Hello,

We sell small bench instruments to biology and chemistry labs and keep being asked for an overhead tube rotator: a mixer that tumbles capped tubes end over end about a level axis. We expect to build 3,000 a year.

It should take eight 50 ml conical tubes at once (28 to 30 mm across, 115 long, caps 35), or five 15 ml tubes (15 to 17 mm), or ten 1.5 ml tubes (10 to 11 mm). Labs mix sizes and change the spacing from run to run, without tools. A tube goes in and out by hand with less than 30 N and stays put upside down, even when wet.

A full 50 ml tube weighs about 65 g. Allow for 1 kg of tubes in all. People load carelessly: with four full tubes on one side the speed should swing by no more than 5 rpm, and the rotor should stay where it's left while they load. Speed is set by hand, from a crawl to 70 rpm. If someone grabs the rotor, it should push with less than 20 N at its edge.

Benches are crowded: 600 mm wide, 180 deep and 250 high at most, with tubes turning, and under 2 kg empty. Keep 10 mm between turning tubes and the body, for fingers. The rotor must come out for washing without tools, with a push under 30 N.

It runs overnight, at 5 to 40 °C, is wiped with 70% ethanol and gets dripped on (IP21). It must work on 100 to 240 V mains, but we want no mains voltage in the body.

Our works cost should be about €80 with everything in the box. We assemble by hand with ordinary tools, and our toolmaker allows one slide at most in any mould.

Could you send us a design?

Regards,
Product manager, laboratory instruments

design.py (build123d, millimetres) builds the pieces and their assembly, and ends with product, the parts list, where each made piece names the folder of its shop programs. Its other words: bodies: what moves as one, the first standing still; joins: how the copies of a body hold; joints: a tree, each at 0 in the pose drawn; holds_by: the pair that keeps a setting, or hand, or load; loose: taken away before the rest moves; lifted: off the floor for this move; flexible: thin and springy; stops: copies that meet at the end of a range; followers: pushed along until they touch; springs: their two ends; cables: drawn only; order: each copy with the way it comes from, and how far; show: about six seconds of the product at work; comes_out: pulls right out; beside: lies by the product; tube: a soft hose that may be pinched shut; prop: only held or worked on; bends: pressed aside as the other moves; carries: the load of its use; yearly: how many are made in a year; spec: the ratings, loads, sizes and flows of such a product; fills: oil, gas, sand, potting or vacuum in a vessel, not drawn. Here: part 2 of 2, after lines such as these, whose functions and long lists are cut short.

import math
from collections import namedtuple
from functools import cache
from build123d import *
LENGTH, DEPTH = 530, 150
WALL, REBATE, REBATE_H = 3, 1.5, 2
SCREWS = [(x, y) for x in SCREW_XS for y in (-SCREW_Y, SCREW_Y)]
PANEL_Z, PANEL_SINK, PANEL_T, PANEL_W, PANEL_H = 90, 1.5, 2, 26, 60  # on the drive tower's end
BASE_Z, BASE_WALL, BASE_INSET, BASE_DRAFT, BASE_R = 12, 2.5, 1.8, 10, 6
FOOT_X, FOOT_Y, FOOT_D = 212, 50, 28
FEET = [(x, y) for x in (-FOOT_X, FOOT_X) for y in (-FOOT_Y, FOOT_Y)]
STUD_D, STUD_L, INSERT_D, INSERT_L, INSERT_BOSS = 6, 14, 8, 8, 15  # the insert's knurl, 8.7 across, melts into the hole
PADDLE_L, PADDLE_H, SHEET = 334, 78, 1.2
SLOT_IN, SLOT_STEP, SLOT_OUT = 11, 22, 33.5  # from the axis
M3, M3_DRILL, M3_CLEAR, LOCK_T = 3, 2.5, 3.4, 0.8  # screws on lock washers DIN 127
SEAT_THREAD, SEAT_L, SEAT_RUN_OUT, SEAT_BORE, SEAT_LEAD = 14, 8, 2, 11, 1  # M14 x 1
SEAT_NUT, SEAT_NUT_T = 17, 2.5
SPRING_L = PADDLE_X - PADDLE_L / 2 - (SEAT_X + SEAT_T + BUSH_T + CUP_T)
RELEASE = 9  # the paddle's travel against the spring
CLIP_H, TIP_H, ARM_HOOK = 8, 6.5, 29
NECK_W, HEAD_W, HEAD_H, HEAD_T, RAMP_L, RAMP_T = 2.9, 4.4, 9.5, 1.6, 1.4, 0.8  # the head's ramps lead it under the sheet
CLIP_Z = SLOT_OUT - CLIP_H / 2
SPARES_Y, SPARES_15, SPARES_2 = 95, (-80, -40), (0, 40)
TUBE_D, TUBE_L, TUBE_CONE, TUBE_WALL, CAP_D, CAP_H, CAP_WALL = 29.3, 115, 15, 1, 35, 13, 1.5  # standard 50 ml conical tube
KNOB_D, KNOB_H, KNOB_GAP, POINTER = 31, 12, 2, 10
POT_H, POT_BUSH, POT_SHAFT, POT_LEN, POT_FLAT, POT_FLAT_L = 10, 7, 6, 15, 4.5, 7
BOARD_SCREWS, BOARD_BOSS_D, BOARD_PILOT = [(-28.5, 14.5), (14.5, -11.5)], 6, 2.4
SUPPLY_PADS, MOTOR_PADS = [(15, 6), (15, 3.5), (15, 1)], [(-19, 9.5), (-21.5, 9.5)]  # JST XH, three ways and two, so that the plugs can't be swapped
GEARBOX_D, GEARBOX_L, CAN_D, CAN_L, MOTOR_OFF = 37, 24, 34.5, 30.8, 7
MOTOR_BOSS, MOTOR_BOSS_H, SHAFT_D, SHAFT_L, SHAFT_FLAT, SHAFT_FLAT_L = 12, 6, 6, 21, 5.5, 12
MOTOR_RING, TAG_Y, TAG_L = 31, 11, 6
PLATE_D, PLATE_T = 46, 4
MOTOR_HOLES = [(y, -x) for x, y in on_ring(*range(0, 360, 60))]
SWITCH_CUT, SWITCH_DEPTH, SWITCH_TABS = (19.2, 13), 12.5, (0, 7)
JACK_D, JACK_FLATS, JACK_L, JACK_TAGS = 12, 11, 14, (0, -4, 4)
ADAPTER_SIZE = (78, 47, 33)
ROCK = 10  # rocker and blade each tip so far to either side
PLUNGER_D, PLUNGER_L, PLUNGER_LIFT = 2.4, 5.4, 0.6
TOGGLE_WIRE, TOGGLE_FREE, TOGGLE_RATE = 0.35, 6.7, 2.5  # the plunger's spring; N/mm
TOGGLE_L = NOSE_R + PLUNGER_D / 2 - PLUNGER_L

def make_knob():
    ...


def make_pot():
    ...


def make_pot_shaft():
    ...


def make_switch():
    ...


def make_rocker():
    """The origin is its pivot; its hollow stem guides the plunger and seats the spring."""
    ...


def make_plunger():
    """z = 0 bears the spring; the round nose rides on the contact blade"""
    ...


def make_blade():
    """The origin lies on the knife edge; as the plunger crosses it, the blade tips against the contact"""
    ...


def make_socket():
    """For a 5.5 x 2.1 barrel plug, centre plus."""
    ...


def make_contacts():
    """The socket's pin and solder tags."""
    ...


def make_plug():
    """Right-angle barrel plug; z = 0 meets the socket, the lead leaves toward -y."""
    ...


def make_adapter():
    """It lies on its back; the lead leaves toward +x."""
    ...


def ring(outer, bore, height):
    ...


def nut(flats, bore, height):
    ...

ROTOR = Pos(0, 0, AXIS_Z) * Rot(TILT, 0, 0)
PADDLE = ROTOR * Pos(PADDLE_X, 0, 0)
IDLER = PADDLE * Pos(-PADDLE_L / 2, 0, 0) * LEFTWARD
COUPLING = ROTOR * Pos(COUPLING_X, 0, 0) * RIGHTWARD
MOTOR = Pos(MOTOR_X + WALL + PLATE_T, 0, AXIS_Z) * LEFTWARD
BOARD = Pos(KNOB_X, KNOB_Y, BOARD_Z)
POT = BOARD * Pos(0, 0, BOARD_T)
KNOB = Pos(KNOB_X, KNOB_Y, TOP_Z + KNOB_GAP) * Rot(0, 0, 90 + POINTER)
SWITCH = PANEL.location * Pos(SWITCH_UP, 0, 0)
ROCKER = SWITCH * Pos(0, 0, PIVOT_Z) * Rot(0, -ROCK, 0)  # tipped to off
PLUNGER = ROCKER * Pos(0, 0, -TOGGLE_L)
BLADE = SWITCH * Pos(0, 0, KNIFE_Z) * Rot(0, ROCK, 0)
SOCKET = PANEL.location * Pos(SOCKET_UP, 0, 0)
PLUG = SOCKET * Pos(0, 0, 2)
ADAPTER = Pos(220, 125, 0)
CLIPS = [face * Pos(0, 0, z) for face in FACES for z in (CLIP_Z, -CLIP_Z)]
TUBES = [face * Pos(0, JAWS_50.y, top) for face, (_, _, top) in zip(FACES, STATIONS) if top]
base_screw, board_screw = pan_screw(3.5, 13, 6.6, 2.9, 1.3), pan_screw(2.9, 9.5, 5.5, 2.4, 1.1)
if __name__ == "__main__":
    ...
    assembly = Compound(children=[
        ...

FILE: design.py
        *[BOARD * Pos(x, y, 0) * Rot(180, 0, 0) * board_screw for x, y in BOARD_SCREWS],  # Board screw
        POT * make_pot(),  # Potentiometer-1
        POT * Rot(0, 0, 90 + POINTER) * make_pot_shaft(),  # Potentiometer shaft-1
        POT * Pos(0, 0, POT_H + WALL) * nut(10, POT_BUSH, 2),  # Potentiometer nut-1
        KNOB * make_knob(),  # Knob-1
        SWITCH * make_switch(),  # Switch-1
        ROCKER * make_rocker(),  # Rocker-1
        PLUNGER * ring(PLUNGER_D, PLUNGER_D - 2 * TOGGLE_WIRE, TOGGLE_L),  # Rocker spring-1
        PLUNGER * make_plunger(),  # Rocker plunger-1
        BLADE * make_blade(),  # Contact blade-1
        SOCKET * make_socket(),  # DC socket-1
        SOCKET * make_contacts(),  # DC socket contacts-1
        SOCKET * Pos(0, 0, -PANEL_T - 2) * nut(14, JACK_D, 2),  # Socket nut-1
        PLUG * make_plug(),  # DC plug-1
        ADAPTER * make_adapter(),  # Adapter-1
    ])


def at(place, x=0, y=0, z=0):
    """A point of a placed piece."""
    return [round(v, 3) for v in (place * Pos(x, y, z)).position]


def way(place, x=0, y=0, z=0):
    """A direction of a placed piece."""
    return [round(v, 5) for v in (place * Pos(x, y, z)).position - place.position]


def copies(name, count):
    return [f"{name}-{k + 1}" for k in range(count)]


def thread(male, d, pitch, start, end):
    return {"male": male, "d": d, "pitch": pitch, "from": list(start), "to": list(end)}


def lead(colour, *through):
    return {"d": 1.6, "finish": f"{colour} plastic", "through": [["frame", *point] for point in through]}


def act(name, joint, grip, place, hold, by, *curve):
    return {"act": name, "joint": joint, "from": curve[0][0], "to": curve[-1][0], "grip": grip, "at": place, "hold": hold, "by": by, "curve": [list(p) for p in curve], "source": "worked"}


BACK_DRIVE = 200  # N mm at the shaft turn the unpowered motor through its spur gears
MOTOR_UNIT = f"gear motor 37 mm, 12 V, 100 rpm, 0.35 N m, back-drive torque {BACK_DRIVE} N mm"  # the board holds it to 80 rpm and to 0.6 A, its rated torque
POT_UNIT = "PCB potentiometer 9 mm, 10k linear, M7 bush, D shaft 15"
SWITCH_UNIT = f"rectangular rocker switch 21 x 15, cut-out 19.2 x 13, 1-pole, 6 A, 3 N; spring {TOGGLE_RATE} N/mm, free length {TOGGLE_FREE}"
SOCKET_UNIT = "DC barrel socket, panel 5.5 x 2.1, M12, 24 V 1 A"
FOOT_UNIT = "rubber foot with stud 28 x 12, M6 x 14, 30 kg"
TUBE_UNIT = "conical tube 50 ml with screw cap"
LOADED = range(1, len(TUBES) + 1)
FRONT, BACK = way(ROTOR, y=-1), way(ROTOR, y=1)
OUT, IN = way(SOCKET, z=1), way(SOCKET, z=-1)
HANDLED = "Clip-15"
SEATED = [clip for clip in copies("Clip", len(CLIPS)) if clip != HANDLED]
SPARES = copies("Clip 15 ml", len(SPARES_15)) + copies("Clip 2 ml", len(SPARES_2))
CLIP_TRAVEL = SLOT_OUT - SLOT_IN - CLIP_H
SLOWEST, FASTEST = POINTER - 240, POINTER + 60
JAWS, TUBE_GRIP = [["Clip-1", "Tube-1"], ["Clip-2", "Tube-1"]], at(TUBES[0], 0, TUBE_D / 2, -48)
TOGGLE, GEARBOX = ["Rocker plunger-1", "Contact blade-1"], ["Gear motor-1", "Motor shaft-1"]
PADDLE_END = at(PADDLE, PADDLE_L / 2, 0, SLOT_OUT)
TAG_Z = -GEARBOX_L - CAN_L - TAG_L

product = {
    "name": "Overhead tube rotator",
    "yearly": 3000,
    "pieces": {
        "Housing": {"folder": "housing", "material": "ABS", "finish": "#d2300c plastic"},
        "Base": {"folder": "base", "material": "ABS", "finish": "#1b2029 plastic"},
        "Knob": {"folder": "knob", "material": "ABS", "finish": "black plastic"},
        "Label": {"folder": "label", "material": "PET", "finish": "#b4b8b4 plastic"},
        "Paddle": {"folder": "paddle", "material": "stainless steel 304", "finish": "stainless steel"},
        "Clip": {"folder": "clip", "material": "acetal (POM)", "finish": "white plastic", "flexible": True},
        "Clip 15 ml": {"folder": "clip_15", "material": "acetal (POM)", "finish": "white plastic", "flexible": True},
        "Clip 2 ml": {"folder": "clip_2", "material": "acetal (POM)", "finish": "white plastic", "flexible": True},
        "Idler stub": {"folder": "idler_stub", "material": "stainless steel 303", "finish": "stainless steel"},
        "Drive stub": {"folder": "drive_stub", "material": "stainless steel 303", "finish": "stainless steel"},
        "Coupling": {"folder": "coupling", "material": "free-cutting steel 11SMnPb30", "finish": "black zinc"},
        "Idler seat": {"folder": "idler_seat", "material": "brass C360", "finish": "nickel", "threads": [thread(True, SEAT_THREAD, 1, (0, 0, SEAT_RUN_OUT), (0, 0, SEAT_L))]},
        "Idler bush": {"folder": "idler_bush", "material": "acetal (POM)", "finish": "black plastic"},
        "Spring cup": {"folder": "spring_cup", "material": "stainless steel 303", "finish": "stainless steel"},
        "Idler spring": {"folder": "idler_spring", "material": "stainless spring steel 302", "finish": "stainless steel"},
        "Motor plate": {"folder": "motor_plate", "material": "mild steel S235", "finish": "zinc steel"},
        "Speed board": {"folder": "speed_board", "material": "FR4", "finish": "green"},
        "Stub screw": {"bought": "ISO7045 M3x5", "finish": "stainless steel"},
        "Plate screw": {"bought": "ISO7045 M3x8", "finish": "stainless steel"},
        "Motor screw": {"bought": "ISO10642 M3x6"},
        "Base screw": {"bought": "TAPPING 3.5x13"},
        "Board screw": {"bought": "TAPPING 2.9x9.5"},
        "Set screw": {"bought": "ISO4026 M4x5", "finish": "blackened steel"},
        "Insert": {"bought": "knurled heat-set insert M6 x 8, knurl 8.7, for hole 8", "material": "brass", "finish": "brass", "grams": 1.7, "threads": [thread(False, STUD_D, 1, (0, 0, 0), (0, 0, -INSERT_L))]},
        "E-clip": {"bought": "DIN6799 3.2", "finish": "stainless steel"},
        "Plate washer": {"bought": "large or penny washer ISO7093 M3.5, 11 x 0.8, zinc steel", "material": "mild steel", "finish": "zinc steel", "grams": 0.53},
        "Lock washer": {"bought": "spring lock washer M3, DIN 127 B, 3.1 x 6.2 x 0.8", "material": "stainless steel", "finish": "stainless steel", "grams": 0.11},
        "Cross pin": {"bought": "ISO2338 2.5x16", "finish": "stainless steel"},
        "Seat nut": {"bought": "thin panel nut M14x1, hexagon 17, 2.5 thick, brass", "material": "brass", "finish": "nickel", "grams": 2.3, "threads": [thread(False, SEAT_THREAD, 1, (0, 0, 0), (0, 0, SEAT_NUT_T))]},
        "Foot": {"bought": FOOT_UNIT, "material": "rubber", "finish": "black rubber", "grams": 7},
        "Foot stud": {"bought": FOOT_UNIT, "material": "zinc steel", "finish": "zinc steel", "grams": 10, "threads": [thread(True, STUD_D, 1, (0, 0, 0), (0, 0, STUD_L))]},
        "Gear motor": {"bought": MOTOR_UNIT, "material": "steel", "finish": "zinc steel", "grams": 158, "threads": [thread(False, M3, 0.5, (x, y, 0), (x, y, -3)) for x, y in MOTOR_HOLES]},
        "Motor shaft": {"bought": MOTOR_UNIT, "material": "steel", "finish": "steel", "grams": 7},
        "Potentiometer": {"bought": POT_UNIT, "material": "zinc steel", "finish": "zinc steel", "grams": 3.4, "threads": [thread(True, POT_BUSH, 0.75, (0, 0, POT_H + 0.5), (0, 0, POT_H + 5))]},
        "Potentiometer shaft": {"bought": POT_UNIT, "material": "aluminium", "finish": "aluminium", "grams": 1.1},
        "Potentiometer nut": {"bought": "thin panel nut M7x0.75, hexagon 10, 2 thick, brass", "material": "brass", "finish": "nickel", "grams": 0.7, "threads": [thread(False, POT_BUSH, 0.75, (0, 0, 0), (0, 0, 2))]},
        "Switch": {"bought": SWITCH_UNIT, "material": "pa66", "finish": "black plastic", "grams": 2.53},
        "Rocker": {"bought": SWITCH_UNIT, "material": "pa66", "finish": "black plastic", "grams": 0.9},
        "Rocker spring": {"bought": SWITCH_UNIT, "material": "spring steel", "finish": "steel", "grams": 0.04},
        "Rocker plunger": {"bought": SWITCH_UNIT, "material": "pa66", "finish": "white plastic", "grams": 0.03},
        "Contact blade": {"bought": SWITCH_UNIT, "material": "brass, silver-plated", "finish": "silver", "grams": 0.2},
        "DC socket contacts": {"bought": SOCKET_UNIT, "material": "brass, nickel-plated", "finish": "nickel", "grams": 0.4},
        "DC socket": {"bought": SOCKET_UNIT, "material": "pa6, glass-filled", "finish": "black plastic", "grams": 2, "threads": [thread(True, JACK_D, 1, (0, 0, -JACK_L), (0, 0, 0))]},
        "Socket nut": {"bought": "thin panel nut M12x1, hexagon 14, 2 thick, brass", "material": "brass", "finish": "nickel", "grams": 1, "threads": [thread(False, JACK_D, 1, (0, 0, 0), (0, 0, 2))]},
        "DC plug": {"bought": "right-angle DC plug 5.5 x 2.1 on the adapter's lead", "material": "pvc", "finish": "black plastic", "grams": 4},
        "Adapter": {"bought": "plug-in power supply 100-240 V to 12 V, 1.5 A, 18 W", "material": "black plastic", "finish": "black plastic", "grams": 87},
        "Tube": {"bought": TUBE_UNIT, "material": "PP", "finish": "clear", "grams": 10, "prop": True},
        "Tube cap": {"bought": TUBE_UNIT, "material": "HDPE", "finish": "#e63c08 plastic", "grams": 3, "prop": True},
    },
    "bodies": {
        "frame": ["Housing-1"],
        "shaft": ["Motor shaft-1", "Coupling-1", "Set screw-1"],
        "paddle": ["Paddle-1", "Idler stub-1", "Drive stub-1", "Cross pin-1", "E-clip-1", *copies("Stub screw", 4), *copies("Lock washer", 4), *SEATED,
                   *copies("Tube", len(TUBES))[1:], *copies("Tube cap", len(TUBES))[1:]],
        "tube": ["Tube-1", "Tube cap-1"],
        "clip": [HANDLED],
        "knob": ["Knob-1", "Potentiometer shaft-1"],
        "rocker": ["Rocker-1", "Rocker spring-1"],
        "plunger": ["Rocker plunger-1"],
        "blade": ["Contact blade-1"],
        "plug": ["DC plug-1"],
        "foot": ["Foot-1", "Foot stud-1"],
    },
    "joins": [
        ["Label-1", "Housing-1", "glue"], ["Switch-1", "Housing-1", "snap"], ["Base-1", "Housing-1", "snap"], ["Potentiometer-1", "Speed board-1", "solder"],
        ["Knob-1", "Potentiometer shaft-1", "press"], ["Cross pin-1", "Drive stub-1", "press"], ["E-clip-1", "Idler stub-1", "snap"],
        *[[insert, "Base-1", "press"] for insert in copies("Insert", len(FEET))],  # knurled and melted in
        *[[clip, "Paddle-1", "clamp"] for clip in SEATED],  # the sheet lies between wings and head
        *[[f"Clip-{2 * k - lower}", f"Tube-{k}", "snap"] for k in LOADED[1:] for lower in (1, 0)],
    ],
    "joints": [
        # There is no brake: the gearbox's friction holds the paddle
        {"name": "spin", "type": "hinge", "on": "frame", "moves": "shaft", "at": at(COUPLING), "axis": [1, 0, 0], "holds_by": GEARBOX},
        # At the end of its travel the paddle is tipped and lifted out, with stubs, spring, cup and bush
        {"name": "release", "type": "slide", "on": "shaft", "moves": "paddle", "at": at(COUPLING), "axis": [-1, 0, 0], "range": [0, RELEASE]},
        {"name": "speed", "type": "hinge", "on": "frame", "moves": "knob", "at": at(KNOB), "axis": [0, 0, -1], "range": [SLOWEST, FASTEST], "holds_by": ["Potentiometer-1", "Potentiometer shaft-1"]},
        {"name": "power", "type": "hinge", "on": "frame", "moves": "rocker", "at": at(ROCKER), "axis": way(SWITCH, y=1), "range": [0, 2 * ROCK], "holds_by": TOGGLE},
        {"name": "plunger", "type": "slide", "on": "rocker", "moves": "plunger", "at": at(PLUNGER), "axis": way(ROCKER, z=1), "range": [0, PLUNGER_LIFT]},
        {"name": "contact", "type": "hinge", "on": "frame", "moves": "blade", "at": at(BLADE), "axis": way(SWITCH, y=-1), "range": [0, 2 * ROCK]},
        {"name": "plug", "type": "slide", "on": "frame", "moves": "plug", "at": at(PLUG), "axis": OUT, "range": [0, 12], "loose": True},
        # The tube snaps into both its clips and stays in them as the paddle turns
        {"name": "tube", "type": "slide", "on": "paddle", "moves": "tube", "at": at(TUBES[0], z=-TUBE_L / 2), "axis": FRONT, "range": [0, 35], "loose": True, "holds_by": ["Clip-1", "Tube-1"]},
        # At the slot's wide end the clip lifts out
        {"name": "clip", "type": "slide", "on": "paddle", "moves": "clip", "at": at(CLIPS[14]), "axis": way(PADDLE, z=-1), "range": [0, CLIP_TRAVEL], "holds_by": [HANDLED, "Paddle-1"]},
        {"name": "level", "type": "screw", "on": "frame", "moves": "foot", "at": [*FEET[0], BASE_Z], "axis": [0, 0, -1], "pitch": 1, "range": [0, 360 * STUD_L], "comes_out": True, "lifted": True},
    ],
    "stops": [
        {"joint": "release", "at": 0, "between": ["Drive stub-1", "Coupling-1"]},
        {"joint": "release", "at": RELEASE, "between": ["Idler stub-1", "Spring cup-1"]},
        {"joint": "clip", "at": 0, "between": [HANDLED, "Paddle-1"]},
        {"joint": "clip", "at": CLIP_TRAVEL, "between": [HANDLED, "Paddle-1"]},
        {"joint": "level", "at": 0, "between": ["Foot stud-1", "Base-1"]},
        *[{"joint": joint, "at": end, "between": [copy, "Switch-1"]} for joint, copy in (("power", "Rocker-1"), ("contact", "Contact blade-1")) for end in (0, 2 * ROCK)],
    ],
    "followers": [
        {"joint": "plunger", "between": TOGGLE, "toward": -1},
        {"joint": "contact", "between": TOGGLE[::-1], "toward": 1},
    ],
    "bends": [["Clip-1", "Tube-1"], ["Clip-2", "Tube-1"], [HANDLED, "Paddle-1"]],
    "springs": [
        {"copy": "Idler spring-1", "from": ["paddle", at(IDLER)], "to": ["frame", at(IDLER, z=SPRING_L)]},  # spring and cup turn with the paddle
        {"copy": "Rocker spring-1", "from": ["rocker", at(ROCKER)], "to": ["plunger", at(PLUNGER)]},
    ],
    "cables": [
        lead("red", (at(SOCKET, 0, JACK_TAGS[0], -JACK_L - 4), IN), (at(SWITCH, SWITCH_TABS[0], 0, -SWITCH_DEPTH - 7), OUT)),
        lead("red", (at(SWITCH, SWITCH_TABS[1], 0, -SWITCH_DEPTH - 7), IN), ([220, 38, 135], [0, 0, 1]), (at(BOARD, *SUPPLY_PADS[0]), [0, 0, 1])),
        lead("black", (at(SOCKET, 0, JACK_TAGS[1], -JACK_L - 4), IN), ([216, 32, 120], [0, 0, 1]), (at(BOARD, *SUPPLY_PADS[2]), [0, 0, 1])),
        lead("red", (at(BOARD, *MOTOR_PADS[0]), [0, 0, -1]), ([229, 28, 150], [1, 0, 0]), (at(MOTOR, MOTOR_OFF, TAG_Y, TAG_Z), [-1, 0, 0])),
        lead("blue", (at(BOARD, *MOTOR_PADS[1]), [0, 0, -1]), ([205, 22, 132], [1, 0, 0]), ([240, -2, 140], [0, -1, 1]), (at(MOTOR, MOTOR_OFF, -TAG_Y, TAG_Z), [-1, 0, 0])),
        {"d": 3.5, "finish": "black rubber", "through": [["plug", at(PLUG, 0, -20, 4.5), [0, 1, 0]], ["frame", at(ADAPTER, ADAPTER_SIZE[0] / 2 + 10, 0, ADAPTER_SIZE[2] / 2), [-1, 0, 0]]]},
    ],
    "order": [
        {"put": ["Housing-1"]},
        {"put": ["Seat nut-1"], "from": [0, 0, -1], "travel": 160},
        {"put": ["Idler seat-1"], "from": [1, 0, 0], "travel": 20},
        {"group": "control", "steps": [{"put": ["Speed board-1"]}, {"put": ["Potentiometer-1", "Potentiometer shaft-1"], "from": [0, 0, 1], "travel": 10}]},
        {"put": ["@control"], "from": [0, 0, -1], "travel": 190},
        {"put": copies("Board screw", 2), "from": [0, 0, -1], "travel": 170},
        {"put": ["Potentiometer nut-1"], "from": [0, 0, 1], "travel": 20},
        {"put": ["Knob-1"], "from": [0, 0, 1], "travel": 20},
        {"group": "drive", "steps": [
            {"put": ["Gear motor-1", "Motor shaft-1"]},
            {"put": ["Motor plate-1"], "from": [-1, 0, 0], "travel": 30},
            {"put": copies("Motor screw", 4), "from": [-1, 0, 0], "travel": 30}]},
        {"put": ["@drive"], "path": [[SHAFT_L - PLATE_T + 1, 0, 0], [0, 0, -180]]},
        {"put": copies("Plate washer", 3), "from": [-1, 0, 0], "travel": 30},
        {"put": copies("Lock washer", 7)[4:], "from": [-1, 0, 0], "travel": 30},
        {"put": copies("Plate screw", 3), "from": [-1, 0, 0], "travel": 30},
        {"put": ["Coupling-1"], "from": [-1, 0, 0], "travel": 30},
        {"put": ["Set screw-1"], "from": BACK, "travel": 15},
        {"put": ["Switch-1", "Rocker-1", "Rocker spring-1", *TOGGLE], "from": OUT, "travel": 30},
        {"put": ["DC socket-1", "DC socket contacts-1"], "from": OUT, "travel": 30},
        {"put": ["Socket nut-1"], "path": [way(SOCKET, z=-20), [0, 0, -70]]},
        {"group": "tray", "steps": [{"put": ["Base-1"]}, {"put": copies("Insert", 4), "from": [0, 0, -1], "travel": 15}]},
        {"put": ["@tray"], "from": [0, 0, -1], "travel": 35},
        {"put": copies("Base screw", len(SCREWS)), "from": [0, 0, -1], "travel": 30},
        *[{"put": [f"Foot-{k}", f"Foot stud-{k}"], "from": [0, 0, -1], "travel": 20} for k in range(1, 5)],
        {"put": ["Label-1"], "from": [0, 0, 1], "travel": 20},
        {"group": "idler", "steps": [
            {"put": ["Idler stub-1"]},
            {"put": ["Idler spring-1"], "from": [-1, 0, 0], "travel": 40},
            {"put": ["Spring cup-1"], "from": [-1, 0, 0], "travel": 20},
            {"put": ["Idler bush-1"], "from": [-1, 0, 0], "travel": 20},
            {"put": ["E-clip-1"], "from": way(IDLER, x=-1), "travel": 10}]},
        {"put": ["@idler"], "from": [1, 0, 0], "travel": 30},
        {"group": "driver", "steps": [{"put": ["Drive stub-1"]}, {"put": ["Cross pin-1"], "from": BACK, "travel": 20}]},
        {"put": ["@driver"], "from": [-1, 0, 0], "travel": 20},
        {"put": ["Paddle-1"], "from": BACK, "travel": 100},
        {"put": copies("Lock washer", 4), "from": BACK, "travel": 20},
        {"put": copies("Stub screw", 4), "from": BACK, "travel": 20},
        *[{"put": [f"Clip-{k + 1}"], "path": [way(place, z=(CLIP_Z - SLOT_IN - 1 - HEAD_H / 2) * (1 if k % 2 else -1)), way(place, y=30)]} for k, place in enumerate(CLIPS)],
        *[{"put": [f"Tube-{k}", f"Tube cap-{k}"], "from": way(place, y=1), "travel": 50} for k, place in zip(LOADED, TUBES)],
        {"put": ["DC plug-1"], "from": OUT, "travel": 20},
        {"put": ["Adapter-1"], "from": [0, 1, 0], "travel": 30},
        {"put": SPARES, "from": [0, 0, 1], "travel": 20},
    ],
    "show": [
        {"move": {"power": 20}, "seconds": 0.5},
        {"move": {"speed": 45}, "seconds": 0.8},
        {"move": {"spin": 1440}, "seconds": 5, "steady": True},
    ],
    "beside": ["Adapter-1", *SPARES],
    "carries": [{"on": ["Paddle-1"], "newtons": 20}],
    "fills": [{"in": tube, "of": "water", "litres": 0.012} for tube in copies("Tube", len(TUBES))],
    "spec": {
        "size": [LENGTH, None, None], "grams": 1700, "volts": 12, "watts": 18, "rpm": 80, "ip": 21,
        "mates": [["Tube-1", "tube 50"]], "wetted": ["Tube-1", "Tube cap-1"], "meets": ["water", "ethanol"], "range_c": [5, 40],
        "loads": [{"joint": "spin", "newton_metres": 1.2}, {"joint": "release", "newtons": 25}],
        "acts": [
            act("level a foot", "level", "Foot-1", [FEET[0][0] - FOOT_D / 2, FEET[0][1], BASE_Z / 2], "Housing-1", [["Foot stud-1", "Insert-1"]], (0, 120), (30, 25), (720, 20)),
            act("plug in", "plug", "DC plug-1", at(PLUG, z=6), "Housing-1", ["the socket's contact spring"], (12, 0), (9.5, 0), (7, 9), (5, 6), (0, 7)),
            act("slide a clip home", "clip", HANDLED, at(CLIPS[14], 0, 1.5, -CLIP_H / 2), "Paddle-1", [[HANDLED, "Paddle-1"]], (CLIP_TRAVEL - 2, 0), (11.5, 0), (10, 15), (9, 8), (0.3, 8), (0, 15)),
            act("snap a tube in", "tube", "Tube-1", TUBE_GRIP, "Paddle-1", JAWS, (35, 0), (27, 0), (23, 11), (18, 9), (12, 17), (3, -3), (0, 0)),
            act("key press", "power", "Rocker-1", at(SWITCH, 6.5, 0, 4.5), "Housing-1", ["Rocker spring-1", TOGGLE], (0, 3), (8, 2.4), (10, 1), (12, -0.3), (2 * ROCK, -1)),
            act("set the speed", "speed", "Knob-1", at(KNOB, KNOB_D / 2, 0, KNOB_H / 2), "Housing-1", ["grease"], (SLOWEST, 14), (SLOWEST + 10, 10), (FASTEST - 2, 10), (FASTEST, 100)),
            act("turn the paddle upright", "spin", "Paddle-1", at(PADDLE, PADDLE_L / 2 - 3, -SHEET / 2, SLOT_STEP), "Housing-1", [GEARBOX, "the gear motor, driven backward"], (0, BACK_DRIVE), (10, 150), (180, 150)),
            act("pull a tube out", "tube", "Tube-1", TUBE_GRIP, "Paddle-1", JAWS, (0, 5), (1, 22), (5, 19), (13, 2), (18, 1), (24, -3), (27, 0), (35, 0)),
            act("release the paddle", "release", "Paddle-1", PADDLE_END, "Housing-1", ["Idler spring-1"], (0, 10.8), (RELEASE, 20.2)),
            act("refit the paddle", "release", "Paddle-1", PADDLE_END, "Housing-1", ["Idler spring-1"], (RELEASE, -18.2), (0, -9.8)),
        ],
    },
}
